Subject: Powered walking exoskeleton for gait training

Hello,

We sell therapy equipment to rehabilitation clinics from a catalogue. Their patients relearn walking after a stroke or spinal injury, and we want to offer a powered exoskeleton, worn on the legs and back, with a pair of forearm crutches. We expect to sell 100 a year.

The wearer weighs up to 100 kg, is 1.60 to 1.85 m tall, and has hips up to 410 mm across and thighs up to 600 mm round. They keep their own shoes on, up to 105 mm wide. They balance on the crutches and take steps of up to 400 mm, about one a second, on dry, level indoor floors. A patient must be able to transfer into it from a wheelchair. It should also help them sit down on an ordinary chair and rise again.

A therapist walks behind, steadies the patient and must be able to stop the machine at once. Staff also lift the empty machine by the same handholds. If power fails, a standing patient must not sink. Moving joints must not trap a finger.

It runs from 48 V batteries for one hour, and staff change them without tools. With batteries and crutches it should weigh 26.4 kg, of which the crutches are 1.4 kg. Set for the broadest patient it may be 700 mm wide, crutches aside, so that it passes clinic doors. The crutches must take the rubber tips for 22 mm tube that clinics stock. It will be assessed to IEC 80601-2-78.

We are a machine shop for small batches. We won't make steel moulds for this number, and we have no shot-peening.

Regards,
Head of product, rehabilitation equipment

## Design

## What the patient asks of each joint

By common body proportions, the thigh and the shank are each about 0.245 of body height, so 390 to 455 mm. I allow 380 to 480 from hip to knee and 360 to 510 from knee to ankle.

A chair needs about 90° at hip and knee. The hip gets -9 to 135°, the knee 0 to 120°.

Load cases:

- **Leg held straight out:** 16 kg of the wearer's leg at 0.4 m and 7 kg of robot at about 0.57 m ask (16 x 0.4 + 7 x 0.57) x 9.81 = 102 N m of the hip, for a short time.
- **Standing on one leg:** at the widest setting, with the other leg hanging, the rest of the robot tilts the hip sideways by 22 kg x 9.81 x 0.34 m = 73 N m. A limp wearer may add about 80.
- **Rolling over the toe:** (100 + 29) kg x 9.81 x 0.132 m = 167 N m at the ankle.

## Drives that fit beside the leg

| Choice | Option | Result |
|---|---|---|
| Drive position | Motor and reducer on the joint's axis | Some 60 mm of motor and brake and 30 mm of reducer make 2 x (260 - 18.5 + 90) = 663 mm: inside the limit, but the motors stick out where arms and crutches swing |
| | **Motor standing along the limb** | Housing 37 mm thick; 600 mm over the knee sleeves |
| Screw to joint | Crank of 40 mm | Over 144° its lever falls to 40 x cos 72° = 12 mm |
| | **Cords on a round pulley** | The lever stays 40 mm |
| Opening the seated legs | Only a fore-and-aft hinge at the pelvis | With the thigh level, it rolls the thigh instead of spreading it |
| | **A second hinge below the hip drive** | Opens 60° |

All four drives share one train. A frameless 48 V motor turns a 12 x 2.5 ball screw. Cords pull from its nut on a pulley of 40 mm radius. The ratio is 2π x 40 / 2.5 = 100.5.

| | Hip | Knee |
|---|---|---|
| Rated torque, 0.54 N m x 100.5 x 0.85 | 46 N m | 46 N m |
| Peak torque, from 1.4 and 1.5 N m | 119 N m | 128 N m |
| Speed limit | 150°/s | 200°/s |

The motor's 3,400 rpm would allow 203°/s. The screw pulls 128 / 0.04 = 3.2 kN at the knee's peak, against a rating of 4.3 kN.

## Keeping the cords alive

Two endless loops pull each way, so four falls share the load: 0.80 kN each at the knee's peak. When the knee's brake slips, at 1.5 x 100.5 / 0.85 = 177 N m, each takes 1.11 kN.

I use 2 mm HMPE cord with a breaking load of 5.5 kN a fall. On a round of diameter D it keeps about 1 - 0.5/√(D/2) of that. The bollards and horns are 16 mm, which leaves 4.5 kN, or four times the slip load. The rollers are 30 mm across at the cords' middle. The loops end on two barrels in each pulley. Their 12 mm seats leave the cord 4.4 kN, still about four times the slip load. Preload, creep and bending wear are not in these sums; a cycling test must set when the cords are changed. A screw moves each barrel by up to 9 mm to tension its pair of loops.

## Hips that carry sideways load

Two 25 x 42 x 9 full-complement bearings sit 31 mm apart in each joint. With a limp wearer, 153 / 0.031 = 4.9 kN plus 1.5 kN of cord pull loads one hip bearing by up to 6.4 kN. They are ordered for 7 kN static, so a caged bearing of 4.5 kN won't do.

The pelvis slides run on a 390 mm beam, 60 mm a side. At the widest setting 83 mm of each slide still bears on it.

## Legs that change length

A 25 mm steel tube slides in the knee's socket, moved by a thumb nut on a threaded rod. The shank slider is a 20 x 3 steel tube. The foot lies 86 mm inboard and twists it by up to about 60 N m. Its keyway is blind, because a closed tube sees 50 MPa of shear away from the keyway, and one slit along its length about 370. The thigh tube's slots do go through both its 2 mm walls; the stress there is still to be worked out, and may ask for a thicker tube.

The ankle has no motor. Two springs of 105 N/mm at 30 mm give 2 x 105 x 30² = 189 N m/rad, or 3.3 N m a degree. Beyond 10° the rocker lands on rubber-covered stops. The 8 mm foot bracket carries the roll-over moment in torsion: 3 x 167,000 / (72 x 8²) = 109 MPa of shear in its neck.

## Materials and processes for 100 sets

| Pieces | Material | Process and what it asks |
|---|---|---|
| Drive shells, pulleys, yokes, forks, sockets, ankles | 7075-T6 | Milled; inside corners rounded for the cutter |
| Slide halves, handle brackets, processor box | 6061-T6 | Milled |
| Motor cans, bells, rollers | 7075-T6 | Turned; a can's seats in one chucking |
| Thigh tubes, shank sliders | 42CrMo4 | Precision tube, ground |
| Barrels, hinge pins, spring caps | 42CrMo4 | Turned |
| Pivot shafts | Stainless 303 | Turned and ground; the austenitic steel carries the sensor's magnet |
| Roller axles | 100Cr6 | Hardened and ground for the needles |
| Back plate, soles, foot brackets, bands, clamps | 7075-T6 | Laser-cut; soles and bands rolled |
| Covers, guards, battery cases | PA12 | Laser-sintered, so no moulds |
| Shin shells | ABS | Cut and hot-bent |
| Ankle springs | Spring steel | Coiled; peening goes outside |
| Pads, straps, treads | Foam, fabric, rubber | Laser-cut |

Motors, screws, bearings, brakes, sensors, cell packs, buckles and fasteners are bought.

## Power, cables and the stop

Two packs in series hold 2 x 25.2 V x 7.5 Ah = 378 Wh. They slide down rails on the back and latch by hand. A 15 A main fuse and an 8 A fuse for each drive protect the wiring.

The therapist's hand controller has a stop button. It drops the knee brakes at once, shuts the motor bridges about 70 ms later, and then cuts the supply. The spring-applied brakes also close when power fails.

A braided cable runs down each thigh, and a thinner one down each shank. A loop ahead of the knee takes up the thigh's 100 mm of adjustment, and a thinner loop near the ankle does so for the shank.

## Building and servicing it

1. Build each motor unit, then lay it in one shell with rollers, pulley and cords. Close the shell, tension the cords and zero the angle sensor.
2. Bolt boards, back plate and pelvis beam to the back frame.
3. Hang the hip drives between the slide halves, then add thighs, knees, shanks and feet. Screw the battery docks to the back plate.
4. Thread the harnesses that were not laid in knees and soles as those were built. Try them at the longest and shortest settings.
5. Fit covers, handles and textiles. Test with the packs in, under load and with the power cut.

The knee's servo board comes out through a window under the cable sleeve.

## Check against the brief

| Target | Verdict |
|---|---|
| 1.60 to 1.85 m tall | Met for the legs: both length ranges reach past the need. The back's height is fixed; its fit is to be tested |
| Hips 410 mm | Met as drawn: about 458 mm clear at the widest. Stronger pivots may take up 48 of it at most |
| Thighs 600 mm round | Met: the strap still overlaps by 60 at 680 |
| Shoes 105 mm | Met: 92 to 118 |
| 100 kg wearer | Missed if the legs give way: 12.8 kN on a pivot bearing made for 7, see below. The rest is to be tested |
| Steps of 400 mm, one a second | Range met: with the hip 9° back and the knee bent by 9°, the ankle of a 1.60 m wearer lies 392 x (sin 9° + sin 18°) = 182 mm behind the hip. The other leg reaches the remaining 218 mm ahead, at about 16°. Gait to be tested |
| Wheelchair transfer | Legs open by 60° and the thigh bands are open in front; to be tested |
| Sitting and rising | Missed unaided: an estimated 175 to 190 N m a knee against 128. The wearer must lean forward and push on the crutches. Is that enough help for the buyer's patients? If not, the knees need stronger drives |
| Handholds, stop within reach | Within reach: two grips, with the controller above them. Their strength for lifting and steadying is to be worked out. The stop is missed at the hips, which go free until they have brakes |
| Power failure | Missed at the hips, knees to be tested. Standing, a knee 75 mm out of line needs 129 x 9.81 x 0.075 = 95 N m of the brake's 177. The hips have no brake and go free, so the trunk can fold forward unless crutches and therapist hold it: the hips need the knees' brake too, about 0.3 kg each, and the battery docks must sit higher, or the longer motors hit them when the legs are spread. Halfway up from a chair a knee brake may slip; tests must show that it lowers the patient gently |
| Finger traps | Not shown: the hip lands on its rear stop at 10° back, where its gap is 26 mm. At 20° only about 16 would remain, and a finger needs 25, so a little give in the rubber stop pads uses up the margin. The thigh fork must be cut back further. A guard fills the knee's gap; the ankle's gaps are to be measured |
| 48 V, one hour | 48 V class met, 42 to 58.8 V; the hour is to be tested |
| Tool-free battery change | Met: rails and a hand latch |
| 26.4 kg | Missed: torso 5.4, batteries 2.4, slides 2, hip drives 5.2, thighs 7, shanks 3.4, feet 3.6 and crutches 1.4 make about 30.4 kg, and with hip brakes 31. Will the buyer take this, plus what stronger pivots add? |
| 700 mm wide | Met as drawn: about 605 over the cable loops at the knees, which leaves 95 for the new pivots |
| 22 mm crutch tips | Met: 22.2 mm tube |
| IEC 80601-2-78 | To be tested |

I accept the last of these weak spots; the others must be cured:

- The wearer must stand on their own legs and not hang in the frame with their full weight. That could tilt a hip by about 330 N m, far beyond its bearings. As a patient's legs can give way, hip and knee need pivot bearings for 330 / 0.031 N + 2.2 kN = 12.8 kN, or set wider apart, and all parts from pelvis to foot must be worked out for this load. That costs width and weight.
- A slipping knee brake loads the ball screw with 4.4 kN, just over its 4.3 kN rating. With a limp wearer on that leg, it also loads one knee bearing with about 7.1 kN, just over its 7 kN. The screw needs a higher rating, with margin over 4.4 kN. The suppliers must confirm the screw's static load, and the cord's and pivot bearings' ratings.
- The stress at the end of the shank's keyway is high, about 540 MPa by estimate, and returns at every step. The slider must pass a fatigue test, or get a thicker wall.
- The motor covers have open vents, so the robot must stay dry.

Open points, none of them drawn in the model below yet:

- Holding up its release: hip brakes, battery docks, pivot bearings and the parts that share their load, ball screw, thigh fork, the sums for thigh tube and handholds, the ankle's finger gaps, the slider's fatigue test, the cords' cycling test, the test of a slipping knee brake, the suppliers' ratings and the other tests named above.
- Not holding it up: the weight and the limited help in rising, once the buyer has accepted them.

design.py (build123d, millimetres) builds the pieces and their assembly, and ends with product, the parts list, where each made piece names the folder of its shop programs. Its other words: bodies: what moves as one, the first standing still; joins: how the copies of a body hold; joints: a tree, each at 0 in the pose drawn; stops: copies that meet at the end of a range; couples: gears, screws, belts and cables; followers: pushed along until they touch; springs: their two ends; cables: drawn only; order: each copy with the way it comes from, and how far; show: about six seconds of the product at work; beside: lies by the product; limbs: a latch, tab or flap that bends as part of its piece; carries: the load of its use; yearly: how many are made in a year; spec: the ratings, loads, sizes and flows of such a product; drives: what moves each axis; tools: tool points with their payload; balances: it walks, flies, swims or balances; harnesses: wires and cables with their ends, holds and runs, cut to length. Part 1 of 5:

FILE: design.py
"""Powered gait-training exoskeleton: a backpack, two legs with cord-and-ball-screw drives at hip and knee, sprung ankles, two crutches.

X is forward, Y is the wearer's left, Z is up. Handed leg pieces are drawn for the right leg, whose inner side is +Y, and mirrored.
"""
import functools
import itertools
import math

from build123d import *


# ---- Skeleton and pose
THIGH, THIGH_RANGE = 430, (380, 480)  # hip axis to knee axis
SHANK, SHANK_RANGE = 425, (360, 510)  # knee axis to ankle axis
ANKLE_HEIGHT = 103
LEG_Y, WIDTH_TRAVEL = 200, 60  # each leg's middle plane, at the narrowest setting
HIP_RANGE, KNEE_RANGE, ANKLE_RANGE = (-9, 135), (0, 120), (-10, 10)  # further back, the hip's gap would trap a finger
ABDUCTION_RANGE, SWING_RANGE, ROTATION_RANGE = (-2, 22), (0, 60), (-5, 30)
WEARER_KG = 100
SIDES = {"right": -1, "left": 1}
TORSO_LEAN = 6
HIP_POSE, KNEE_POSE, ANKLE_POSE = {"right": 1, "left": 9}, {"right": 30.4, "left": 12}, 9

# ---- Fasteners and fits. Screws in metal go in with thread-locker, but for those of the length and width clamps
PITCH = {2.5: 0.45, 3: 0.5, 4: 0.7, 5: 0.8, 6: 1, 8: 1.25, 12: 1.75, 18: 1}
CLEARANCE = {2.5: 2.9, 3: 3.4, 4: 4.5, 5: 5.5, 6: 6.6, 8: 9}
CAP_HEAD = {2.5: 4.5, 3: 5.5, 4: 7, 5: 8.5, 6: 10, 8: 13}
HEX_KEY = {2.5: 2, 3: 2.5, 4: 3, 5: 4, 6: 5, 8: 6}
LEAD_IN = 0.4
RUNNING = 0.05  # comes off a shaft that turns or slides
SEAT = 0.01  # comes off a bored bearing seat (M7), and onto a ground one (k5)
PRESS = 0.02  # comes off a reamed hole that keeps its dowel
LOCK_HOLE = 8.1
HINGE_D, HINGE_LENGTH, HINGE_PIN, HINGE_HOLE = 10, 36, 9.98, 9.95  # ground to f7 for a wrapped bush, and pressed into the cheeks
SLIT, SLITTING_SAW = 2, 50
CLIP_REACH = 8  # from a cable to the screw of its P-clip
LAP = 0.4  # the hook-and-loop between a strap's overlapping ends
STRAP_CLAMP, STRAP_CLAMP_SCREWS, SQUEEZED = (20, 55, 3), (-20, 0, 20), 0.7  # a plate that grips a strap, and the share of its thickness that the strap keeps there

# ---- Drive train, alike in all four drives. Its frame lies on the screw's axis at the shells' top face, X away from the joint
CORE = 206  # shells' top face to their nose
GAP, FACE = 16, 18.5  # inner and outer face of a shell, from the middle plane
SHELL_EDGE = 1.5
NECK = (-36, 25)  # the shells round the screw
CHEEK, CHEEK_HEIGHT, CAN_FLAT = 23, 15, 15  # the shells' cheeks on the can's flats
CAN_SCREWS = [(-17.5, 7.5), (17.5, 7.5)]
CAN_RELIEF = 0.3  # under the can's end, so that it seats on the cheeks' tops alone
SCREW_D, SCREW_LEAD = 12, 2.5
NUT_D, NUT_LENGTH, NUT_THREAD, NUT_NOSE = 21, 32, 18, 8  # a round nut with an M18 x 1 nose
YOKE_TOP, YOKE_HALF, EAR_Z, EAR_T, EAR_REACH = -10, 12.5, -17, 6, 20  # from the nut's top; an ear on each side of the screw
NUT_MIDDLE = -83.5  # the nut's top at mid travel
CORD_D, CORD_KN, CORD_Y, GROOVE = 2, 5.5, 13, 4  # an endless loop, its two falls side by side in one groove; the least breaking load of one fall
BOLLARD_D, BOLLARD_HEAD, BOLLARD_CUTTER = 16, 18, 6  # 8 cord diameters; one on each side of the yoke, level with its ears
ROLLER_R, ROLLER_FLANGE, ROLLER_LIP, GROOVE_R = 15, 32, 0.8, 1.05  # 15 cord diameters across at the cords' middle
ROLLER_WAIST, ROLLER_WAIST_Y, ROLLER_NECK, ROLLER_BORE = 16.5, 4.5, 21, 12.5  # the waist clears the screw
NEEDLE_D, NEEDLE_LENGTH, NEEDLE_Y = 16, 10, 5.7  # HN1210: 13 kN static, three times what a catching brake puts on it
AXLE_D, AXLE_END = 12, 10  # its shoulders keep it between the shells
ROLLERS, ROLLER_ROOM = [(-ROLLER_R, -17), (-ROLLER_R, 21.5 - CORE)], ROLLER_FLANGE + 1
NOSE_WALL, NOSE_HALF, NOSE_PROUD = 6.5, 13, 3
NOSE_FLOAT = 1  # between the screw's shoulder and the nose bearing
NOSE_PINS = [(x, 3.2 - CORE) for x in (-9.5, 9.5)]
CAN_D, STATOR_D, STATOR_Z, STACK = 56, 50, 31, 18
THRUST_Z, RETAINER_Z, RETAINER_T = 2, 18, 3
THRUST_PROUD = 0.6  # the pair stands out of its seat, so that the retainer clamps the narrowest one too
RETAINER_PCD, SET_SCREW_Z, ROTOR_Z = 33, 25.8, 29
JOURNAL_D, JOURNAL_FLAT, JOURNAL_Z = 8, 3.2, (22.5, 43)  # the screw's drive end, above its locknut
BELL_Z, BELL_T, BELL_D = {"Hip": 57, "Knee": 83}, 8, 51  # the knee's can is longer by its brake
BRAKE_D, BRAKE_LENGTH, BRAKE_PCD, ENCODER_PCD = 48, 27, 40, 28
BRAKE_ANGLES, ENCODER_ANGLES = (15, 135, 255), (45, 225)
MOTOR_LEADS_Z, BRAKE_LEADS_Z = 52, 72
BRAKE_TAPE = (-32.6, 8, -24)  # the brake's leads are taped to the inner shell's wall, clear of the top roller
LEAD_HOLES = {"Hip": [MOTOR_LEADS_Z], "Knee": [MOTOR_LEADS_Z, BRAKE_LEADS_Z]}
COVER_D, COVER_WALL, COVER_FOOT, COVER_TOP, COVER_DOME = 62, 1.8, -71, {"Hip": 75, "Knee": 112}, {"Hip": 15, "Knee": 16}
COVER_SCREWS, COVER_BEAD, COVER_LUG_Z = [(-22, -62), (10, -62)], 0.8, -45
VENT_PITCH, VENT_WIDTH = 8, 3
DUCT_SIDE, DUCT_OUT = {"Hip": 1, "Knee": -1}, 39  # the ridge of a motor cover that the leads run in
HIP_EXIT_Z = 32
ENCODER_CABLE_D = 2.2  # thin-walled FEP
MOTOR_RATED, MOTOR_PEAK, MOTOR_RPM, EFFICIENCY = 0.54, {"Hip": 1.4, "Knee": 1.5}, 3400, 0.85  # 5 A; the servo boards limit the peak to 13 and 14 A
SPEED_LIMIT = {"Hip": 150, "Knee": 200}  # degrees a second

# ---- Driven joints. Frame on the joint's axis, Z along the screw, X toward it
SCREW_X, TOP_Z = {"Hip": 76, "Knee": 88}, {"Hip": 178, "Knee": 246}
HIP_DRIVE_LEAN = 14
PULLEY_R, PULLEY_RIM, PULLEY_HALF = 40, 44, 15.5  # 100:1 with the screw's lead
PULLEY_WEB, PULLEY_DISH, PULLEY_HUB = 8, 35, 32
WEB_HOLES, WEB_HOLE_R, WEB_HOLE_D = (64, 98, 132), 26.5, 13  # to save weight
OUTER_GROOVE, INNER_GROOVE, GROOVE_CUTTER, GROOVE_RUN_OUT = 12.7, 7.3, 16, 14  # the nose cords lie outside, the return cords inside
ANCHORS = {"Hip": {"nose": 30, "return": 220}, "Knee": {"nose": 220, "return": -30}}  # where the grooves run out over a horn
HORN_R, HORN_TURN = 8, {"nose": 40, "return": 170}  # 8 cord diameters across; degrees round it to the tensioner's line
HORN_MOUTH, HORN_BACK, RIM_LIP = 10, 26, 2  # degrees of open rim, under 8 mm so that no finger enters, and of the room under its lip
BARREL_D, BARREL_HALF, BARREL_SEAT = 14, {"nose": 15.5, "return": 10.4}, 12  # the loops lie in its two seats, 6 cord diameters across
BARREL_START, TAKE_UP, TAKEN_UP = 15.5, 9, 2  # from the horn; a screw moves the barrel on to tension its pair of cords
PUSH_SCREW, PUSH_SEAT, PULL_SCREW, PULL_SEAT = 16, 1.5, 25, 36
PULL_BORE, PULL_KEY_D = 9, 5  # close round the pull screw's head, between the return cords' grooves, and round its key
BAY_D, BAY_R, BAY_WIDTH, BAY_ANGLE = 25, 26.5, 20, 38  # round the return cords' horn, and from there to their barrel, the web is sunk to their groove's level
SPOT_FACE_D, SPOT_FACE_SINK = 7.5, 11.5  # a square start for the push screw's drill in the slanting rim
CORD_RATE = math.radians(PULLEY_R)  # mm of nut travel for a degree of flexion
PIVOT_D, PIVOT_BEARING, PIVOT_Y, PIVOT_WIDTH = 25, 42, 11, 9  # the outer rings slip into H7 seats
PIVOT_TIGHT, PIVOT_COLLAR, PIVOT_COLLAR_Y = 0.04, 26.8, (9, 10.8)  # the shaft is pressed in up to its collar
BOSS_D, BOSS_FACE, CAP_FACE = 54, 22, 30
CAP_SCREWS = [(-17, 17), (17, -17)]
CHEEK_R = 47
KNEE_OUTLINE = [(-25, 0), (-25, 175, 3), (52, 175, 4), (52, 246, 2), (113, 246), (113, 58, 20), (105, 40, 3), (68, 40, 8), (60, 14, 40), (60, -41.5, 54), (22, -56, 2), (22, 0)]
KNEE_ROOM = [(-35, 0), (-35, 185), (16, 185), (16, 163, 2), (31, 163, 4), (31, 172, 4), (51, 172), (51, 214), (54.5, 214), (54.5, 248.5, 2.5), (110, 248.5, 2.5), (110, 66, 4), (101, 62, 4), (101, 44), (63, 44, 7),
             (62, 34, 2.5), (52.5, 34, 5), (52.5, 23, 4), (57, 19, 4), (57, -57, 57), (-60, -57), (-60, 0)]
HIP_OUTLINE = [(0, 0), (-18, 43, 3), (20, 68, 14), (36, 72, 10), (40, 110, 20), (40, 178, 2), (101, 178), (101, 97, 4), (115, 92, 8), (115, 22, 20), (101, -8, 20), (99, -28, 8), (59, -28, 6), (30, -7.5)]
HIP_ROOM = [(0, 0), (38.5, 26), (38.5, 70, 20), (42.5, 110, 20), (42.5, 180.5, 2.5), (98, 180.5, 2.5), (98, -6, 4), (89, -8, 4), (89, -21.5), (61, -21.5), (50, -13), (30, -13)]
HIP_SWEEP = [(0, 0), (-26, 62), (-70, 0), (-50, -60), (44.5, -60), (44.5, -10)]  # where the thigh's link passes between the cheeks
SHELL_SCREWS = {"Hip": [(94.5, -14)], "Knee": [(106, 55), (58, 28), (23, 169)]}
HIP_BOLTS = [(106, 30), (106, 82), (28, 56)]
SOCKET_SCREWS, SOCKET_DOWELS = [(-19, 62), (-19, 164)], [(-19, 78), (-19, 148)]
DOWEL_FLOAT = 0.3  # the lower dowel locates a shell; the upper one, in a slot so much longer each way, keeps it from turning
KNEE_BOARD, KNEE_BOARD_Y = (39.5, 112), 6  # the servo board's middle, and its bosses' ends
KNEE_PANEL, PANEL_DEPTH = [(40, 36, 5), (65.5, 36, 4), (57.5, 13, 30), (56, -14, 5), (40, -14, 5)], 0.6  # sunk into the outer shell, ahead of the pivot
WINDOW = (18, 69, 64, 155)  # under the cable sleeve; the servo board is tilted out through it
SLEEVE_SCREWS, SLEEVE_FLANGE = [(13.5, 83), (21, 160), (58, 64), (58, 160)], 2.5
SLEEVE_FROM, SLEEVE_TO, SLEEVE_R, SLEEVE_Y = (4, 78), (18, 216), 12, 28
LEG_CABLE_D, GUIDE_X, GUIDE_Z = 7.6, 36, (190, 212)  # the sleeve's eye, through which the leg cable slides
SLEEVE_GRIP_D, SLEEVE_GRIP = LEG_CABLE_D + 0.6, 10  # its mouth closes on the braided cable over a saddle
STOP_PAD, OVERRUN = (6.5, 30, 3), 1  # both ears of the yoke land on pads so far past each end of its range
LEDGE_X, LEDGE_T = (13, 22), 6  # the shells' ledges under the pads, on each side of the screw
KNEE_STOP, STOP_LUG_HALF = 3, 4.5  # degrees past straight at which the pulley's lug lands on the thigh socket
GUARD_R, GUARD_END, GUARD_ANGLES, FINGER_GAP = 56, 51, (-55, 12), 25  # the knee's pinch guard

# ---- Thigh. Frame on the hip axis, Z up the thigh
SWING_Z, SWING_LOCK_Z = -64, -85
PLUNGER_THREAD, PLUNGER_STROKE = 12, 7
TONGUE_X, TONGUE_Y, TONGUE_END = 10, 13, -93
FORK_X, FORK_Y, FORK_FLOOR, FORK_END = 21, 17, -98, -147
FORK_BACK, FORK_TOP, FORK_BEVEL = -18, SWING_Z + 13, (5, 7.5)  # cut back to keep a finger's gap to the hip's shells in walking
ROTATION_LOCK_Z = -124
TUBE_D, TUBE_BORE, TUBE_TOP, TUBE_END = 25, 21, -103, -328
COLLAR_Z, COLLAR_T, COLLAR_PAD = -153, 11.8, 26
COLLAR_STOP_X, ROD_X, ROD_LENGTH = 23, -33, 155
FORK_CLIP = (14, -104)  # the screw of the leg cable's clip
THIGH_CUFF_R, THIGH_CUFF_W, CUFF_FLAT, BAND_T, THIGH_STRAP_T = 78, 55, 21, 6, 5
THIGH_PAD_T, THIGH_PAD_W, THIGH_PAD_WRAP = 3, 70, 55
BAND_TIP, TIP_CLAMP, THIGH_LINER_T = 30, 13, 5  # the strap is clamped to the band's root and to its tip, under a foam liner
SADDLE_T, BAND_SCREWS = 9, [(x, z) for x in (-12, 12) for z in (-12, 12)]
BAND_Z = COLLAR_Z + COLLAR_T / 2 - THIGH_CUFF_W / 2
SOCKET_BOTTOM, SOCKET_NECK, SOCKET_TOP, KEY_Z = 46, 175, 216, 182  # from the knee axis
THUMB_NUT_Z, THUMB_NUT_LENGTH = 180, 31
THIGH_CLAMP, SOCKET_SLIT, GUARD_SCREWS_Z = (21, 207), ((34, 245), (34, 203)), (57, 66)

# ---- Shank. Frame on the knee axis
STUB_X, STUB_END = 17, -92
SHANK_TUBE_D, SHANK_TUBE_TOP, SHANK_TUBE_END = 26, -52, -254
SHANK_PEG_Z = -78  # two set screws reach into the pressed tube
TUBE_RELIEF_D, TUBE_RELIEF_END = 20.5, -142  # the bore clears the slider where the knee's pulley and the shin arm squeeze the tube
SLIDER_D, SLIDER_BORE, SLIDER_FOOT, SLIDER_TOP = 20, 14, 32, 306  # the inner tube, from the ankle axis
KEYWAY_FLOOR, KEY_PLAY = 8, 0.15  # the keyway is blind, so that the slider stays a closed tube; its key is backed off the floor by an eighth of a turn
KEY_THREAD, KEY_LENGTH, DOG_D, DOG_LENGTH = 8, 10, 5.5, 2  # the key is an ISO 4028 set screw with a short dog point
CLAMP_TOP, CLAMP_END, CLAMP_KEY_Z, CLAMP_SCREW_X = -238, -272, -263, -20
CLAMP_SCREWS_Z, KEY_FACE = (-246, -264), 21
CLAMP_PEG_Z, PEG_TIP = -245, 10.3  # set screws key the clamp and the shin arm in the tube's wall
SHIN_ARM_Z, SHIN_ARM_T, SHIN_SCREW_X = -124, 18, -23
SHIN_Y, SHIN_FRONT, SHIN_R, SHIN_FLAT, SHIN_TOP, SHIN_HEIGHT = 86, 68, 45, 30, -62, 132
SHIN_SCREW_Y, SHIN_WRAP, SHIN_WING = 8, 80, 20
SPINE_T, SPINE_HALF, SPINE_SCREWS, SHIN_WASHER = 6, 50, (-40, 40), (4.3, 12, 1)  # an upright plate between arm and shell, and the shell's screws in it
SHIN_STRAPS_Z, SHIN_STRAP_W, SHIN_STRAP_T = (-88, -164), 50, 3

# ---- Ankle and foot. Frame on the ankle axis
ANKLE_HALF, ANKLE_END, ANKLE_BASE, ROCKER_HALF, ROCKER_ARM, ARM_TOP = 15, 49, -82.5, 8, 50, 16
LAND_X, LAND_Z, BUFFER_T, HAMMER_X, HAMMER_HALF = 37, -12, 2, 39, 13  # each arm's widened end lands flat on a buffer
ROCKER_TOP, ROCKER_PIN_Z = 72, 48
ANKLE_SPRING_X, SPRING_D, SPRING_WIRE, SPRING_COILS, SPRING_FREE = 30, 26.5, 5.3, 8, 73  # shot-peened chrome-silicon wire; 105 N a mm, 3.3 N m a degree
SPRING_BORE, SPRING_SEAT, SPRING_CAP_T, CAP_SPIGOT = 27, -79, 5, 3
ADJUSTER_TIP_Z, ADJUSTER_R, ADJUSTER_THREAD, ADJUSTER_LENGTH = -7, 16, 30, 46  # its hardened crown bears on the hardened cap
ANKLE_BOLTS = [(x, y) for x in (-13, 13) for y in (-8, 8)]
ANKLE_COVER = [(53, -82, 3), (53, 10, 8), (30, 22, 10), (-57, 14, 8), (-80, -52, 8), (-62, -82, 5)]
ANKLE_COVER_SCREW = (0, -73)
FOOT_CABLE_D, FOOT_BRAID_D, CAP_CHANNEL = 2.4, 3.2, 3.7  # the foot cable, its braid, and that with the angle sensor's leads in it
CLIP_FACE, FOOT_CLIP_Z, FOOT_CABLE_X = -53, -18, -55.4  # a clip on the ankle body takes the cable's pull
FOOT_BOARD, FOOT_BOARD_HOLES, FOOT_BOARD_Z = (26, 44), [(-9.5, -18), (9.5, 18)], -53
SOLE_Y, HEEL, TOE = 86, -75, 225
TOE_BEND, TOE_SPRING, TOE_R = 132, 12, 150
INSTEP, INSTEP_TILT, INSTEP_LEG, INSTEP_R, INSTEP_RIVET = (58, 36), 25, 40, 36, 12
INSTEP_T, BUCKLE_FLOOR, LADDER_W, LADDER_PITCH = 3, 5.5, 19, 4  # the toothed strap runs over the buckle's floor
TREAD_T, MIDSOLE_T, SOLE_T, RUBBER_T = 3, 2, 5, 3
BRACKET_T, BRACKET_NECK_R = 8, 15  # its neck passes the roll-over moment from the sole to the ankle in torsion
RUBBER_SQUEEZE, BOLT_SLEEVE_D, HEEL_STOP_T = 0.5, 8, 3
BRACKET_SCREWS = [(x, y) for x in (12, 34, 56) for y in (-14, 14)]  # from the sole's middle line; they go in from below
WING_SCREWS, WING_Y = [(22, 38), (56, 38)], 51
WING_SHIFT = (-2, 11)  # each wing slides on its slots, for shoes 92 to 118 wide
HEEL_SCREWS = [(-46, -16), (-46, 16)]
FOOTBED = 12  # heel plate and toe pad lie so far above the sole plate, level with the wings' flanges
LOAD_SENSORS = {"heel": (HEEL + 2, -28, -23, 28, 22), "toe": (101, -30, TOE - 2, 30, 20)}  # under all that meets the floor at heel strike and push-off
SENSOR_T = 0.5  # a hard puck under each film fills the soft midsole's thickness
LEAD_HOLE_X, SOLE_EXIT = -13, -56  # where their leads rise through the sole plate, and where they leave it for the ankle

# ---- Torso. Frame midway between the hips, Z up the back
FRAME_FRONT, FRAME_BACK, FRAME_HALF, FRAME_TOP = -120, -152, 50, 535
FRAME_FLOOR, BOARD_X = -122, -129
BOX_HALF, BOX_BOTTOM = 88, -70
COLUMN_BACK, COLUMN_TOP, TOP_COVER_BACK = -196, 305, -168
COLUMN_HOLES_Z, TOP_VENTS_Z = (150, 161), range(438, 463, 6)
PLATE_T, PAD_T, LINER_T = 3, 15, 2
BEAM_X, BEAM_Z, BEAM_HALF = (-176, -152), (76, 116), 195
BEAM_END_HOLES = [(-164, 86), (-164, 106)]
BEAM_BOLTS = [(y, z) for y in (-36, 36) for z in (85, 107)]
SLIDE_X, SLIDE_SPLIT, PIN_FLOAT = (-186, -142), -164, 0.3  # the abduction pin is so much longer than both halves
SLIDE_OUTLINE = [(52, 2, 10), (164, 2, 30), (164, 44, 20), (150, 78, 12), (150, 132, 10), (52, 132, 10)]
SLIDE_SCREWS = [(66, 122), (92, 122), (136, 122), (66, 64), (98, 64), (66, 18)]
WIDTH_STOP = (64, 96)
ABDUCTION, ABDUCTION_PIN, ABDUCTION_LOCK, TAIL_R = (138, 36), 16, (100, 36), 12
LUG_X = (-178, -150)
STUB_T = 12
STUB_OUTLINE = [(-178, 14), (-140, 14, 12), (-110, -9, 12), (-84, 2, 12), (-26, 42, 8), (-36, 60, 8), (-118, 67, 20), (-150, 58, 12), (-178, 58)]
STUB_ANCHORS, STUB_ANCHOR_Y, ANCHOR_REACH = (34, 68), 174.3, 10  # the leg cable's ties, along the stub's top edge
HANDLE_Z, HANDLE_T, HANDLE, GRIP_D = (340, 480), 12, (-228, 66), 30
HANDLE_SCREW_Y, HANDLE_ROOT, HANDLE_FOOT = 12, -184, 24
HANDLE_RIB_X, HANDLE_RIB_HALF = -134, 7  # ribs tie the handles' bosses to both walls
PLATE_SCREWS = [(y, z) for y in (-40, 40) for z in (20, 300, 515)] + [(y, -12) for y in (-78, 78)] + [(y, -60) for y in (-60, 60)]
COLUMN_SCREWS = [(y, z) for y in (-43, 43) for z in (20, 294)] + [(y, -12) for y in (-78, 78)]
TOP_COVER_SCREWS = [(y, z) for y in (-43, 43) for z in (314, 515)]
WELL_HOLE = 3.8  # wide for M3, as a long sintered cover's holes scatter
NOTCHES, NOTCH_W, BATTERY_HOLE = {"leg": 140, "hip": 167}, 11, (-141, 251)  # where cables pass the frame's walls
FRAME_CLIP_Y, CLIP_X = 35, -139
TIE_MOUNTS = {"hip bus": (FRAME_FLOOR, 14, 300), "leg cable": (FRAME_FLOOR, 27, 306), "battery leads": (HANDLE_RIB_X, 40, HANDLE_Z[0])}
BOARD_T, BOARD_HOLE = 1.6, 2.7
FULL_VOLTS = 58.8  # fourteen charged cells
PINS = {  # the nets on each kind of plug, from pin 1 on
    "bus": "+48V STOP_LOOP CANH GND - CANL", "motor": "U V W", "brake": "COIL BRAKE", "encoder": "+5V GND ENC_CS ENC_CLK ENC_DATA", "angle": "+5V GND ANGLE",
    "foot": "+5V GND CANH CANL", "sole": "+3V3 HEEL - +3V3 TOE", "link": "+5V GND CANH CANL RUN VSENSE STOP_LOOP MID_SENSE HEAT_1 HEAT_2",
    "cord": "+5V GND CANH CANL RUN STOP_LOOP", "button": "WAKE ON", "heat": "HEAT - GND"}
SERVO_BOARD, SERVO_HOLES = (44, 84), [(-18, -38), (18, -38), (0, 38)]
HIP_BOARD = (23, 236)
POWER_BOARD, POWER_HOLES, POWER_Z = (88, 112), [(x, y) for x in (-39, 39) for y in (-51, 51)], 410
MAIN_FUSE = (-31, 9)
MAIN_BOARD, MAIN_HOLES, MAIN_Z = (90, 52), [(x, y) for x in (-40, 40) for y in (-21, 21)], -35
BATTERY, BATTERY_Y, BATTERY_Z, BATTERY_X = (40, 106, 282), 108, 258, -123.3  # thick, wide, tall; its middle, foot and front
BATTERY_RAIL_Y, BATTERY_PLUG_X, BLADES_Y = 43, -20, (-9, -3, 3, 9)  # the outer blades carry the current, the inner ones the pack's thermistor
BATTERY_SCREWS = [(y, z) for y in (-24, 24) for z in (22, 255)]
DOCK_FLOOR, DOCK_SCREWS = 14, [(y, z) for y in (-24, 24) for z in (45, 205)]
LATCH_ROOT, LATCH_HALF, LATCH_T = 240, 20, 2.2
CONTROLLER, CONTROLLER_AT = (30, 84, 100), (-235, 0, 478)  # its front, middle and foot
DETENT_X, DETENT_ROOT, DETENT_Z, DETENT = (-12, -4), 14, 37, 0.6  # two tongues of the cradle hold it with about 8 N
CONTROLLER_SCREWS = [(y, z) for y in (-35, 35) for z in (7, 93)]
DISPLAY_Z, STOP_BUTTON = 63, (0, 26)
CORD_AT, CORD_Z = (-12, 20), 378  # where the cord leaves the controller and plugs into the pack
CORD_PLUG, POWER_BUTTON_Z = (26, 24), 508
CRADLE_HEIGHT, CRADLE_SCREWS = 58, [(-182, -32), (-182, 32)]
CRADLE_LIP = 15  # the lips behind the controller end square, below the sides' slope
VEST_Z, VEST_HALF, VEST_FRONT, VEST_R, VEST_BACK_R, VEST_T = (80, 276), 158, 158, 95, 112, 4
VEST_BAR, VEST_BAR_Y, VEST_BAR_Z, VEST_BAR_SCREWS = (16, 186, 4), 38, 175, (-80, 0, 80)  # two bars clamp the wrap to the frame
VEST_SCREWS, LUMBAR_Z = [(s * VEST_BAR_Y, VEST_BAR_Z + z) for s in (-1, 1) for z in VEST_BAR_SCREWS], (30, 276)
CINCH_Z, CINCH_W, BINDING_T, BINDING_W = (112, 172, 232), 38, 1, 10
CHEST, CHEST_Z = 222, 412  # from the back plate to the chest strap
SHOULDER_Y, SHOULDER_Z, SHOULDER_TILT, SHOULDER_T = 93, 450, 14, 5
WEBBING_T, WEBBING_W, WEBBING_RISE, WEBBING_TAIL, LOCK_BAR = 1.5, 25, 36, 85, 3  # the tail lets the strap out by 140
SHOULDER_CLAMP, WEBBING_CLAMP, WEBBING_END = 25, 22, -110  # from the strap's start, and from the webbing's; both ends are heat-sealed and bar-tacked

# ---- Crutches. Frame at the tip, Z up the shaft, X along the handle
CRUTCH_D, CRUTCH_LEG_D, CRUTCH_WALL = 25.4, 22.2, 1.5
CRUTCH_JOINT, CRUTCH_HANDLE, CRUTCH_BEND, CRUTCH_BEND_R, CRUTCH_ANGLE, CRUTCH_FOREARM = 540, 980, 1010, 110, 18, 140
CRUTCH_LEG, CRUTCH_HOLES, CRUTCH_BUTTON = (16, 780), range(590, 891, 30), 740
CRUTCH_BOLT, CRUTCH_PIVOT, CRUTCH_CUFF_R = 938, 24, 46
FOREARM_HOLES, CAP_RIVET_Z, CAP_D = (-68, -92), -20, 32  # from the tube's top
CUFF_CENTRE, CUFF_STRAP_WRAP = CRUTCH_CUFF_R + 20, 80
INSERT_HOLE = 6  # for a knurled M5 heat-set insert
CRUTCH_PLACES = {"right": ((545, -498, 7.4), (151, -335, 865)), "left": ((826, 740, 9.4), (305, 500, 866))}  # the tip, and a point of the shaft by the hand; both tips on the floor


# ---- Sketches and features. A sketch's two numbers are (y, z), (x, z) or (x, y) for a feature along X, Y or Z
X, Y, Z = Vector(1, 0, 0), Vector(0, 1, 0), Vector(0, 0, 1)
SKETCH_PLANES = {"x": (Plane.YZ, 1), "y": (Plane.XZ, -1), "z": (Plane.XY, 1)}


def polar(r, degrees, about=(0, 0)):
    return about[0] + r * math.cos(math.radians(degrees)), about[1] + r * math.sin(math.radians(degrees))


def outline(*corners):
    """A sketch through corners (u, v) or (u, v, radius)."""
    points, runs = [Vector(c[0], c[1]) for c in corners], []
    for i, corner in enumerate(corners):
        here = points[i]
        back, on = (points[i - 1] - here).normalized(), (points[(i + 1) % len(points)] - here).normalized()
        if len(corner) == 2:
            runs.append([here])
            continue
        half = math.radians(back.get_angle(on)) / 2
        reach = corner[2] / math.tan(half)
        runs.append([here + back * reach, here + (back + on).normalized() * corner[2] * (1 / math.sin(half) - 1), here + on * reach])
    edges = []
    for run, after in zip(runs, runs[1:] + runs[:1]):
        if len(run) == 3:
            edges.append(Edge.make_three_point_arc(*run))
        if (after[0] - run[-1]).length > 1e-6:
            edges.append(Edge.make_line(run[-1], after[0]))
    face = Face(Wire(edges))
    return face if face.normal_at().Z > 0 else -face


def rect(u0, v0, u1, v1, r=0):
    return outline(*[(u, v, r) if r else (u, v) for u, v in ((u0, v0), (u1, v0), (u1, v1), (u0, v1))])


def disc(d, at=(0, 0)):
    return Face(Wire.make_circle(d / 2, Plane((*at, 0))))


def hexagon(flats):
    return outline(*[polar(flats / math.sqrt(3), a) for a in range(0, 360, 60)])


def symmetric(*half):
    """A sketch from the corners on one side of v = 0."""
    return outline(*half, *[(c[0], -c[1], *c[2:]) for c in half[::-1]])


def upright(*half):
    """A sketch from the corners on one side of u = 0."""
    return outline(*half, *[(-c[0], *c[1:]) for c in half[::-1]])


def slot(a, b, width):
    run = Vector(*b) - Vector(*a)
    return Pos(*a) * Rot(0, 0, math.degrees(math.atan2(run.Y, run.X))) * rect(-width / 2, -width / 2, run.length + width / 2, width / 2, width / 2)


def arc_slot(r, start, end, width):
    w, middle = width / 2, (start + end) / 2
    arcs = [[polar(r + w, a) for a in (start, middle, end)], [polar(r + w, end), polar(w, end + 90, polar(r, end)), polar(r - w, end)],
            [polar(r - w, a) for a in (end, middle, start)], [polar(r - w, start), polar(w, start - 90, polar(r, start)), polar(r + w, start)]]
    return Face(Wire([Edge.make_three_point_arc(*arc) for arc in arcs]))


def sector(inner, outer, start, end):
    arcs = [[polar(r, a) for a in (start, (start + end) / 2, end)][::s] for r, s in ((outer, 1), (inner, -1))]
    return Face(Wire([Edge.make_three_point_arc(*arcs[0]), Edge.make_line(arcs[0][2], arcs[1][0]), Edge.make_three_point_arc(*arcs[1]), Edge.make_line(arcs[1][2], arcs[0][0])]))


def blended(radius, *sketches):
    """Sketches joined into one, its inside corners rounded for the cutter."""
    face = sketches[0].fuse(*sketches[1:]).clean().faces()[0]
    inside = lambda v: sum(face.is_inside((*polar(0.05, a + 1, (v.X, v.Y)), 0)) for a in range(0, 360, 10)) > 19
    corners = [v for v in face.vertices() if inside(v)]
    return face.fillet_2d(radius, corners) if corners else face


def inset(sketch, wall):
    return Face(sketch.outer_wire().offset_2d(-wall))


def pad(axis, a, b, *sketches, mode=Mode.ADD):
    """Extrudes sketches from a to b along an axis."""
    plane, sign = SKETCH_PLANES[axis]
    extrude([plane.offset(sign * a) * s for s in sketches], abs(b - a), dir=plane.z_dir * sign * math.copysign(1, b - a), mode=mode)


def pocket(axis, a, b, *sketches):
    pad(axis, a, b, *sketches, mode=Mode.SUBTRACT)


def trim(axis, a, b, sketch):
    """Cuts away what lies outside the sketch between a and b."""
    pocket(axis, a, b, Face(rect(-700, -700, 700, 700).outer_wire(), [sketch.outer_wire()]))


def turned(*profile, at=Location(), mode=Mode.ADD):
    """Revolves corners (diameter, z) or (diameter, z, radius) about Z."""
    revolve(at * (Plane.XZ * outline(*[(c[0] / 2, *c[1:]) for c in profile])), Axis.Z.located(at), mode=mode)


def ring(bore, d, z0, z1, edge=0):
    ends = [(d - 2 * edge, z0), (d, z0 + edge), (d, z1 - edge), (d - 2 * edge, z1)] if edge else [(d, z0), (d, z1)]
    turned((bore, z0), *ends, (bore, z1))


def facing(point, z_dir, x_dir=None):
    z_dir = Vector(z_dir).normalized()
    x_dir = Vector(x_dir or (Y if abs(z_dir.X) > 0.99 else X))
    return Plane(point, x_dir - z_dir * x_dir.dot(z_dir), z_dir).location


def on_x(x, points):
    return [(x, y, z) for y, z in points]


def on_y(y, points):
    return [(x, y, z) for x, z in points]


def on_z(z, points):
    return [(x, y, z) for x, y in points]


def radials(angles):
    """Ways out from the Y axis."""
    return [Vector(p) for p in on_y(0, [polar(1, a) for a in angles])]


def holes(points, out, *steps):
    """Holes at points on a face that looks along out; steps are (diameter, depth) down the hole."""
    tool = Solid.revolve(Plane.XZ * outline((0, -steps[0][1]), *[(d / 2, -depth) for d, depth in steps], (0, -steps[-1][1])), 360, Axis.Z)
    add([facing(p, out) * tool for p in points], mode=Mode.SUBTRACT)


def drilled(points, out, d, depth):
    holes(points, out, (d, 0), (d, depth))


def reamed(points, out, d, depth):
    holes(points, out, (d + 2 * LEAD_IN, 0), (d, LEAD_IN), (d, depth))


def tapped(points, out, m, depth):
    """A blind thread, its core hole three pitches deeper."""
    holes(points, out, (m, 0), (m, depth), (m - PITCH[m], depth), (m - PITCH[m], depth + 3 * PITCH[m]))


def counterbored(points, out, m, sink, depth):
    holes(points, out, (CAP_HEAD[m] + 1, 0), (CAP_HEAD[m] + 1, sink), (CLEARANCE[m], sink), (CLEARANCE[m], depth))


def countersunk(points, out, m, depth):
    holes(points, out, (2.24 * m, 0), (CLEARANCE[m], 1.12 * m - CLEARANCE[m] / 2), (CLEARANCE[m], depth))


def rim(part, axis, at):
    """The outer edges of the flat faces that lie at that place along an axis."""
    faces = part.faces().filter_by(axis).filter_by_position(axis, at - 0.01, at + 0.01)
    return [e for f in faces for e in f.outer_wire().edges()]


def other_hand(piece):
    with BuildPart() as part:
        mirror(piece, about=Plane.XZ)
    return part.part


class Blank:
    """A flat blank along X and its bends (x where each begins, angle, inner radius); a positive angle folds toward +Z."""

    def __init__(self, sketch, t, bends=()):
        self.sketch, self.t, self.bends = sketch, t, list(bends)

    @classmethod
    def strip(cls, t, width, *path, corner=0):
        """A strap along a path of straight lengths and bends (angle, inner radius)."""
        blank, x = cls(None, t), 0
        for step in path:
            if isinstance(step, tuple):
                blank.bends.append((x, *step))
            x += blank.allowance(*step) if isinstance(step, tuple) else step
        blank.length, blank.sketch = x, rect(0, -width / 2, x, width / 2, corner)
        return blank

    def k(self, radius):
        return 0.38 if radius <= self.t else 0.43 if radius <= 3 * self.t else 0.5

    def allowance(self, angle, radius):
        return math.radians(abs(angle)) * (radius + self.k(radius) * self.t)

    def pierced(self, *sketches):
        self.sketch = self.sketch.cut(*sketches).faces()[0]
        return self

    def centre(self, x, angle, radius):
        return Vector(x, 0, self.t + radius if angle > 0 else -radius)

    def carried(self, along):
        """What the bends before that place do to the flat there."""
        place = Location()
        for x, angle, radius in self.bends:
            if x < along:
                centre = self.centre(x, angle, radius)
                place = place * Pos(centre) * Rot(0, -angle, 0) * Pos(-centre) * Pos(-self.allowance(angle, radius), 0, 0)
        return place

    def by(self, along):
        """Brings that place of the formed strip to the origin."""
        return (self.carried(along) * Pos(along, 0, 0)).inverse()

    def by_middle(self):
        return self.by(self.length / 2)

    def formed(self):
        start = -2000
        with BuildPart() as part:
            for x, angle, radius in [*self.bends, (2000, 0, 0)]:
                place = self.carried(x)
                extrude([place * f for f in (self.sketch & rect(start, -2000, x, 2000)).faces()], self.t, dir=Plane(place).z_dir)
                if angle:
                    for across in [f.bounding_box() for f in (self.sketch & rect(x, -2000, x + 0.01, 2000)).faces()]:
                        section = Plane.YZ.offset(x) * rect(across.min.Y, 0, across.max.Y, self.t)
                        revolve(place * section, Axis(self.centre(x, angle, radius), Y * -angle).located(place), abs(angle))
                    start = x + self.allowance(angle, radius)
        return part.part


def in_drive(kind, points):
    """Points of the drive train in the frame of the hip or knee."""
    return [(x + SCREW_X[kind], z + TOP_Z[kind]) for x, z in points]


HIP_DRIVE = Rot(0, -HIP_DRIVE_LEAN, 0) * Rot(0, 0, 180)  # the hip drive's frame in the torso's
RETAINER_SCREWS = [polar(RETAINER_PCD / 2, a) for a in range(45, 360, 90)]
BRAKE_SCREWS = [polar(BRAKE_PCD / 2, a) for a in BRAKE_ANGLES]
ENCODER_SCREWS = [polar(ENCODER_PCD / 2, a) for a in ENCODER_ANGLES]
CORD_GROOVES = {"nose": OUTER_GROOVE, "return": INNER_GROOVE}
GROOVE_FLOOR = PULLEY_R - CORD_D / 2


# ---- Drives
def buffer_seat(kind, end):
    """The level of the two ledges that a pair of stop pads lies on."""
    low, high = HIP_RANGE if kind == "Hip" else KNEE_RANGE
    return TOP_Z[kind] + NUT_MIDDLE + EAR_Z + end * round(CORD_RATE * (high - low) / 2 + EAR_T / 2 + OVERRUN + STOP_PAD[2])


@functools.cache
def shell(kind, screw_heads):
    """The +Y half of a drive's housing, with counterbores for the screws' heads (a knee's outer half) or with their threads."""
    x, top, (near, far), half = SCREW_X[kind], TOP_Z[kind], LEDGE_X, LEDGE_T / 2
    walls, room = (outline(*corners) for corners in {"Hip": (HIP_OUTLINE, HIP_ROOM), "Knee": (KNEE_OUTLINE, KNEE_ROOM)}[kind])
    cheek = outline((x - CHEEK, top - 8), (x + NECK[1], top - 8), (x + NECK[1], top + 2, 4), (x + CHEEK, top + 5, 4), (x + CHEEK, top + CHEEK_HEIGHT, 3), (x - CHEEK, top + CHEEK_HEIGHT, 3))
    side = blended(3.5, walls, disc(2 * CHEEK_R), cheek)
    with BuildPart() as part:
        pad("y", 0, FACE, side)
        fillet(rim(part, Axis.Y, FACE), SHELL_EDGE)
        pocket("y", 0, CAN_FLAT, rect(0, top, 150, top + 30))
        pocket("y", 0, CAN_FLAT, rect(x - CHEEK, top - CAN_RELIEF, 150, top))
        pocket("y", 0, GAP, room, disc(2 * PULLEY_RIM + 3), disc(ROLLER_ROOM, in_drive(kind, ROLLERS)[1]))
        pocket("y", 0, GAP, outline(*HIP_SWEEP) if kind == "Hip" else rect(-60, -1, -30, 50))  # the link sweeps here
        pocket("y", 0, GAP, rect(x - NOSE_HALF, top - CORE - 5, x + NOSE_HALF, top - CORE + NOSE_WALL + 1))
        for end in (-1, 1):
            ledges = symmetric((far + 2, half + 2.6), (far, half + 2.6), (far, half, 2.5), (near, half, 1)), rect(-far, -half, -near, half, 1)
            pad("y", 0, GAP, *[Pos(x, buffer_seat(kind, end) + end * half) * ledge for ledge in ledges])
        pad("y", GAP, BOSS_FACE, disc(BOSS_D))
        pad("y", PIVOT_Y, GAP, disc(PIVOT_BEARING + 6))
        reamed([(0, PIVOT_Y, 0)], -Y, PIVOT_BEARING, PIVOT_WIDTH)
        holes([(0, PIVOT_Y + PIVOT_WIDTH, 0)], -Y, (36, 0), (36, 0.5), (10, 0.5), (10, 3))
        tapped(on_y(BOSS_FACE, CAP_SCREWS), Y, 2.5, 4.2)
        reamed(on_y(GAP, in_drive(kind, ROLLERS)), -Y, AXLE_END, 3)
        reamed(on_y(GAP, in_drive(kind, NOSE_PINS)), -Y, 3, 3)
        countersunk(on_y(FACE, in_drive(kind, CAN_SCREWS)), Y, 4, 4)
        drilled(on_y(FACE, in_drive(kind, COVER_SCREWS)), Y, 2.5, FACE - GAP)
        if screw_heads:
            counterbored(on_y(FACE, SHELL_SCREWS[kind]), Y, 3, 8, FACE)
        else:
            tapped(on_y(0, SHELL_SCREWS[kind]), -Y, 3, 11)
        if kind == "Hip":
            counterbored(on_y(FACE, HIP_BOLTS), Y, 8, 8, FACE)
            pocket("y", 0, GAP, rect(91, 40, 112, 72, 4))
        elif screw_heads:
            pocket("y", GAP, FACE, rect(*WINDOW, 3.2))
            pocket("y", FACE - PANEL_DEPTH, FACE, outline(*KNEE_PANEL))
            drilled(on_y(FACE, SLEEVE_SCREWS), Y, 2.5, FACE - GAP)
        else:
            bosses = [(KNEE_BOARD[0] + u, KNEE_BOARD[1] + v) for u, v in SERVO_HOLES]
            pad("y", KNEE_BOARD_Y, GAP, *[disc(6, p) for p in bosses])
            tapped(on_y(KNEE_BOARD_Y, bosses), -Y, 2.5, 6)
        if kind == "Knee":
            pocket("y", 0, GAP, rect(0, -70, STUB_X + FINGER_GAP, -30))
            pocket("y", 0, 6, rect(x - DUCT_OUT, 166, x + NECK[0] + 3, top))  # the motor's leads come down here
            drilled(on_y(FACE, SOCKET_SCREWS), Y, CLEARANCE[5], 3)
            reamed(on_y(GAP, SOCKET_DOWELS[:1]), -Y, 6, 3)
            pocket("y", GAP, FACE, Pos(*SOCKET_DOWELS[1]) * slot((0, -DOWEL_FLOAT), (0, DOWEL_FLOAT), 6))
    return part.part


def make_hip_shell_left():
    return shell("Hip", True)


def make_hip_shell_right():
    return other_hand(shell("Hip", False))


def make_outer_knee_shell_left():
    return shell("Knee", True)


def make_outer_knee_shell_right():
    return other_hand(shell("Knee", True))


def make_inner_knee_shell_left():
    return other_hand(shell("Knee", False))


def make_inner_knee_shell_right():
    return shell("Knee", False)


def motor_can(kind):
    bell, r = BELL_Z[kind], CAN_D / 2
    top, floor, duct = bell + BELL_T, RETAINER_Z - THRUST_PROUD, X * DUCT_SIDE[kind]
    with BuildPart() as part:
        turned((21, 0), (CAN_D, 0), (CAN_D, top - 0.5), (CAN_D - 1, top), (BELL_D + 1, top), (BELL_D, top - 0.5), (BELL_D, bell), (STATOR_D, bell), (STATOR_D, STATOR_Z), (48, STATOR_Z),
               (48, floor), (27, floor), (26, floor - 0.5), (26, THRUST_Z), (21, THRUST_Z))
        tapped(on_z(floor, RETAINER_SCREWS), Z, 3, 7.5)
        for s in (-1, 1):
            pocket("y", s * CAN_FLAT, s * r, rect(-r, 0, r, CHEEK_HEIGHT))
            countersunk([(s * r, 0, bell + BELL_T / 2)], X * s, 3, 5)
            drilled([(0, s * r, bell + BELL_T / 2)], Y * s, CLEARANCE[3], 5)
            tapped(on_y(s * CAN_FLAT, CAN_SCREWS), Y * s, 4, 10)
        for out in (X, Y):
            drilled([out * r + Z * SET_SCREW_Z], out, 5, 6)  # the key reaches the rotor shaft's set screws
        drilled([duct * r + Z * z for z in LEAD_HOLES[kind]], duct, 8, 6)
    return part.part


def make_hip_motor_can():
    return motor_can("Hip")


def make_knee_motor_can():
    return motor_can("Knee")


def make_bearing_retainer():
    with BuildPart() as part:
        ring(22, 44, 0, RETAINER_T)
        countersunk(on_z(RETAINER_T, RETAINER_SCREWS), Z, 3, RETAINER_T)
    return part.part


def rotor_shaft(kind):
    """Slips onto the ball screw's drive end, where two set screws bear on two flats."""
    bell, (foot, tip), seat_end = BELL_Z[kind], JOURNAL_Z, ROTOR_Z + STACK + 4
    end = bell + BELL_T - 1
    with BuildPart() as part:
        turned((0, foot), (29, foot), (29, ROTOR_Z), (25.97, ROTOR_Z), (25.97, seat_end - 0.5), (25, seat_end),
               (10, seat_end), (10, bell - 0.5), (8, bell - 0.5), (8, end - 0.3), (7.4, end), (0, end))
        reamed([(0, 0, foot)], -Z, JOURNAL_D, tip + 1 - foot)
        drilled([(0, 0, end)], Z, 6.05, 3)
        for out in (X, Y):
            drilled([out * 14.5 + Z * SET_SCREW_Z], out, 4, 12)
        if kind == "Knee":
            pocket("y", 4, 6, rect(-6, bell - BRAKE_LENGTH - 1, 6, bell - 0.5))  # the flat that drives the brake's hub
    return part.part


def make_hip_rotor_shaft():
    return rotor_shaft("Hip")


def make_knee_rotor_shaft():
    return rotor_shaft("Knee")


def make_end_bell():
    with BuildPart() as part:
        ring(13, BELL_D - 0.03, 0, BELL_T, 0.2)
        reamed([(0, 0, 0)], -Z, 16 - SEAT, 5)
        drilled(on_z(BELL_T, BRAKE_SCREWS), Z, CLEARANCE[3], BELL_T)
        drilled(on_z(BELL_T, ENCODER_SCREWS), Z, 2.5, BELL_T)
        for out in (X, Y, -X, -Y):
            tapped([out * BELL_D / 2 + Z * BELL_T / 2], out, 3, 6.5)
    return part.part

def make_nut_yoke():
    """The ball nut screws into it and is locked by a set screw. A return and a nose cord lie side by side round each headed bollard; its ears slide between the shells."""
    low, side, crest = -NUT_LENGTH, CORD_Y - GROOVE / 2, EAR_Z + BOLLARD_D / 2 - YOKE_TOP
    with BuildPart() as part:
        pad("y", -side, side, outline((YOKE_HALF, low), (YOKE_HALF, YOKE_TOP), (-YOKE_HALF, YOKE_TOP), (-YOKE_HALF, low + 4), (-4.5, low)))  # the bevel clears the nose roller
        for s in (-1, 1):
            pad("y", 0.15 - GAP, GAP - 0.15, rect(s * YOKE_HALF, EAR_Z - EAR_T / 2, s * EAR_REACH, EAR_Z + EAR_T / 2))
        for s in (-1, 1):
            pocket("y", s * side, s * GAP, disc(BOLLARD_D + 2 * BOLLARD_CUTTER + 0.4, (0, EAR_Z)))  # the cutter's way past the ears
            for d, foot in ((BOLLARD_D, side), (BOLLARD_HEAD, side + GROOVE)):
                pad("y", s * foot, s * (GAP - 0.15), disc(d, (0, EAR_Z)))
        holes([(0, 0, YOKE_TOP)], Z, (NUT_D + 2 * (LEAD_IN + crest), -crest), (NUT_D, LEAD_IN), (NUT_D, YOKE_TOP - low - NUT_NOSE))  # the lead-in starts at the bollards' crests
        drilled([(0, 0, low)], -Z, NUT_THREAD, NUT_NOSE)
        drilled([(EAR_REACH, 0, EAR_Z)], X, 3, EAR_REACH)
    return part.part


def make_cord_roller():
    """A spool for a pair of cords, with a needle bearing under each groove. Each fall lies in one of the groove's round corners."""
    floor, seat, end = 2 * ROLLER_R - CORD_D, NEEDLE_D - PRESS, GAP - 0.2
    near, far = CORD_Y - 2 * GROOVE_R, CORD_Y + 2 * GROOVE_R
    half = [(ROLLER_WAIST, ROLLER_WAIST_Y), (ROLLER_NECK, ROLLER_WAIST_Y), (ROLLER_NECK, near - ROLLER_LIP), (ROLLER_FLANGE, near - ROLLER_LIP), (ROLLER_FLANGE, near),
            (floor, near, GROOVE_R), (floor, far, GROOVE_R), (ROLLER_FLANGE, far), (ROLLER_FLANGE, end), (seat + 2 * LEAD_IN, end), (seat, end - LEAD_IN), (seat, NEEDLE_Y), (ROLLER_BORE, NEEDLE_Y)]
    with BuildPart() as part:
        turned(*half, *[(c[0], -c[1], *c[2:]) for c in half[::-1]])
    return part.part


def make_roller_axle():
    """Hardened and ground: the needles run on it."""
    end = AXLE_END - PRESS
    half = [(AXLE_D - 0.6, GAP - 0.1), (end, GAP - 0.1), (end, FACE - 0.3), (end - 0.6, FACE), (0, FACE)]
    with BuildPart() as part:
        turned((AXLE_D, 0.4 - GAP), (AXLE_D, GAP - 0.4), *half, *[(d, -z) for d, z in half[::-1]])
    return part.part


def make_nose_block():
    top = NOSE_WALL - CORE
    with BuildPart() as part:
        pad("y", -GAP, GAP, upright((NOSE_HALF - 0.1, -CORE - NOSE_PROUD, 2.5), (NOSE_HALF - 0.1, top)))
        pocket("y", -GAP, GAP, disc(ROLLER_ROOM, ROLLERS[1]))
        holes([(0, 0, top)], Z, (13.8 - SEAT, 0), (13 - SEAT, LEAD_IN), (13 - SEAT, 5), (10, 5), (10, 6.5))
        reamed(on_y(GAP, NOSE_PINS), Y, 3 - PRESS, 2 * GAP)
    return part.part


def winding_sense(kind, cord):
    """1 if a pair of cords runs up to its horn toward greater angles, else -1."""
    return 1 if ANCHORS[kind][cord] == max(ANCHORS[kind].values()) else -1


def horn(kind, cord):
    return polar(GROOVE_FLOOR - HORN_R, ANCHORS[kind][cord])


def run_out(kind, cord, degrees=GROOVE_RUN_OUT):
    """The groove cutter's middle, so far round a horn."""
    return polar(HORN_R + GROOVE_CUTTER / 2, ANCHORS[kind][cord] + winding_sense(kind, cord) * degrees, horn(kind, cord))


def take_up_angle(kind, cord):
    """The way in which a pair of cords is drawn from its horn."""
    return ANCHORS[kind][cord] + winding_sense(kind, cord) * (HORN_TURN[cord] + 90)


def take_up(kind, cord, along):
    """A place on a tensioner's line, so far from the horn."""
    angle = take_up_angle(kind, cord)
    return polar(along, angle, polar(HORN_R + CORD_D / 2, angle - 90 * winding_sense(kind, cord), horn(kind, cord)))


def tensioner_ways(kind):
    """The ways from which the key reaches the nose cords' and the return cords' screw."""
    return radials([take_up_angle(kind, "nose") + 180, take_up_angle(kind, "return")])


def pulley_head(kind):
    """Cuts the hub, the cord grooves with their horns, and the tensioners' slots of an output pulley."""
    (low, high), (push, pull), under_lip = sorted(ANCHORS[kind].values()), tensioner_ways(kind), PULLEY_RIM - RIM_LIP
    travel = lambda cord, half, corner: Pos(*take_up(kind, cord, BARREL_START)) * Rot(0, 0, take_up_angle(kind, cord)) * rect(-half, -half, TAKE_UP + half, half, corner)
    from_anchor = lambda cord, degrees: sorted((ANCHORS[kind][cord], ANCHORS[kind][cord] + winding_sense(kind, cord) * degrees))
    eye, sunk = BARREL_SEAT / 2 + CORD_D + 0.2, INNER_GROOVE - GROOVE / 2
    drum = blended(3.2, sector(PULLEY_DISH, GROOVE_FLOOR, low, high), *[disc(2 * HORN_R, horn(kind, cord)) for cord in CORD_GROOVES])
    flanged = blended(3.5, drum, sector(GROOVE_FLOOR - 1, PULLEY_RIM, low, high))
    horn_rooms = arc_slot(under_lip - 4, low - HORN_BACK + 6, high + HORN_BACK - 6, 8)
    run_outs = [Pos(*horn(kind, cord)) * arc_slot(HORN_R + GROOVE_CUTTER / 2, *from_anchor(cord, GROOVE_RUN_OUT), GROOVE_CUTTER) for cord in CORD_GROOVES]
    for s in (-1, 1):
        pocket("y", s * PULLEY_WEB, s * GAP, disc(2 * PULLEY_DISH), horn_rooms, sector(PULLEY_DISH - 1, PULLEY_RIM + 4, low - HORN_MOUTH, high + HORN_MOUTH), travel("nose", eye, eye))
        pocket("y", s * sunk, s * PULLEY_WEB, arc_slot(BAY_R, *from_anchor("return", -BAY_ANGLE), BAY_WIDTH), disc(BAY_D, horn(kind, "return")), sector(GROOVE_FLOOR - 1, PULLEY_RIM + 4, low, high))
        for y, up_to in ((INNER_GROOVE, OUTER_GROOVE - GROOVE / 2), (OUTER_GROOVE, PULLEY_HALF)):
            pocket("y", s * (y - GROOVE / 2), s * (y + GROOVE / 2), *run_outs)
            pad("y", s * (y - GROOVE / 2), s * (y + GROOVE / 2), drum)
            pad("y", s * (y + GROOVE / 2), s * up_to, flanged)
        pocket("y", s * (PIVOT_Y - 1), s * GAP, disc(PIVOT_BEARING + 8))  # clears the shell's bearing boss
        pad("y", s * PULLEY_WEB, s * (PIVOT_Y - 1), disc(PULLEY_HUB))
        pad("y", s * PULLEY_WEB, s * PIVOT_Y, disc(PIVOT_D + 5))
        pocket("y", s * sunk, s * GAP, travel("return", eye, eye))
        drilled([(0, s * PIVOT_Y, 0)], Y * s, PIVOT_COLLAR + 0.8, PIVOT_Y - PIVOT_COLLAR_Y[0])
    reamed([(0, PIVOT_COLLAR_Y[0], 0)], Y, PIVOT_D, 2 * PIVOT_Y)
    drilled(on_y(GAP, [polar(WEB_HOLE_R, a) for a in WEB_HOLES]), Y, WEB_HOLE_D, 2 * GAP)
    holes(on_y(0, [take_up(kind, "nose", -BARREL_START)]), push, (SPOT_FACE_D, 0), (SPOT_FACE_D, SPOT_FACE_SINK), (6, SPOT_FACE_SINK), (6, 2 * BARREL_START))
    holes(on_y(0, [take_up(kind, "return", PULL_SEAT + 14)]), pull, (PULL_BORE, 0), (PULL_BORE, 14), (CLEARANCE[5], 14), (CLEARANCE[5], 24))
    pocket("y", -GAP, GAP, *[travel(cord, BARREL_D / 2 + 0.1, BARREL_D / 2 - 0.8) for cord in CORD_GROOVES])


def make_hip_pulley():
    with BuildPart() as part:
        pad("y", -PULLEY_HALF, PULLEY_HALF, blended(4, disc(2 * PULLEY_RIM), rect(-TONGUE_X, TONGUE_END, TONGUE_X, 0)))
        trim("x", -50, 50, upright((TONGUE_Y, TONGUE_END, 8), (TONGUE_Y, -47), (GAP + 1, -47), (GAP + 1, 50)))
        pulley_head("Hip")
        reamed([(TONGUE_X, 0, SWING_Z)], X, HINGE_D + 2, 2 * TONGUE_X)
        reamed([(TONGUE_X, 0, SWING_LOCK_Z)], X, LOCK_HOLE, 2 * TONGUE_X)
    return part.part


def make_knee_pulley():
    lug = Rot(0, 0, -KNEE_STOP) * outline((GAP, 30), (21, 30), (30, 47, 1), (GAP, 53.5, 1))  # the stop against overextension
    with BuildPart() as part:
        pad("y", -PULLEY_HALF, PULLEY_HALF, blended(4, disc(2 * PULLEY_RIM), rect(-STUB_X, STUB_END, STUB_X, 0)))
        trim("z", STUB_END, -62, rect(-STUB_X, -PULLEY_HALF, STUB_X, PULLEY_HALF, 13))
        pad("y", -STOP_LUG_HALF, STOP_LUG_HALF, blended(3.5, disc(2 * PULLEY_RIM - 0.1), lug))
        pulley_head("Knee")
        for out in radials(GUARD_ANGLES):
            tapped([out * PULLEY_RIM], out, 3, 6)
        reamed([(0, 0, STUB_END)], -Z, SHANK_TUBE_D, SHANK_TUBE_TOP - STUB_END)
        drilled([(STUB_X, 0, SHANK_PEG_Z)], X, 4, 2 * STUB_X)
    return part.part


def make_knee_guard():
    """Turns with the shank and fills the knuckle, so that no gap closes on a finger as the knee straightens."""
    with BuildPart() as part:
        pad("y", -PULLEY_HALF, PULLEY_HALF, *(sector(PULLEY_RIM, GUARD_R, -80, GUARD_END) & outline((STUB_X + 0.3, -70), (70, -70), (70, 70), (21, 70), (21, -39), (STUB_X + 0.3, -44))).faces())
        for s in (-1, 1):
            pocket("y", s * STOP_LUG_HALF, s * 11, sector(PULLEY_RIM - 2, GUARD_R + 2, 8, 60))  # for the return cord
            pocket("y", s * 11, s * GAP, rect(0, 39, 60, 60))  # for the nose cord
        for out in radials(GUARD_ANGLES):
            counterbored([out * GUARD_R], out, 3, 6.5, 13)
        drilled(on_y(0, [take_up("Knee", "return", PULL_SEAT + 30)]), tensioner_ways("Knee")[1], PULL_KEY_D, 30)  # the key reaches the tensioner
    return part.part


def make_pivot_shaft():
    """Of austenitic steel."""
    end, seat, tight, (under, over) = PIVOT_Y + PIVOT_WIDTH, PIVOT_D + SEAT, PIVOT_D + PIVOT_TIGHT, PIVOT_COLLAR_Y
    with BuildPart() as part:
        turned((0, -end), (PIVOT_D - 1, -end), (seat, 0.5 - end), (seat, -under - 0.5), (tight, -under), (tight, under), (PIVOT_COLLAR, under), (PIVOT_COLLAR, over),
               (seat, over), (seat, end - 0.5), (PIVOT_D - 1, end), (9, end), (9, BOSS_FACE - 0.5), (0, BOSS_FACE - 0.5))
        drilled([(0, 0, -end)], -Z, 20, 35)
        drilled([(0, 0, BOSS_FACE - 0.5)], Z, 6.05, 3)  # for the angle sensor's magnet
    return part.part


def cord_barrel(cord):
    """Takes the ends of a pair of loops. The return cords' is the nut of its screw, and short enough to pass between the shells' bosses."""
    d, end, near, far = BARREL_D, BARREL_HALF[cord], CORD_GROOVES[cord] - GROOVE / 2, CORD_GROOVES[cord] + GROOVE / 2
    half = [(d, near), (BARREL_SEAT, near), (BARREL_SEAT, far), (d, far), (d, end - 0.3), (d - 0.6, end), (0, end)]
    with BuildPart() as part:
        turned(*half, *[(d, -z) for d, z in half[::-1]])
        if cord == "return":
            drilled([(d / 2, 0, 0)], X, 5, d)
        else:
            drilled([(-d / 2, 0, 0)], -X, 6.5, PUSH_SEAT)  # the screw's tip sits here
    return part.part


def make_nose_barrel():
    return cord_barrel("nose")
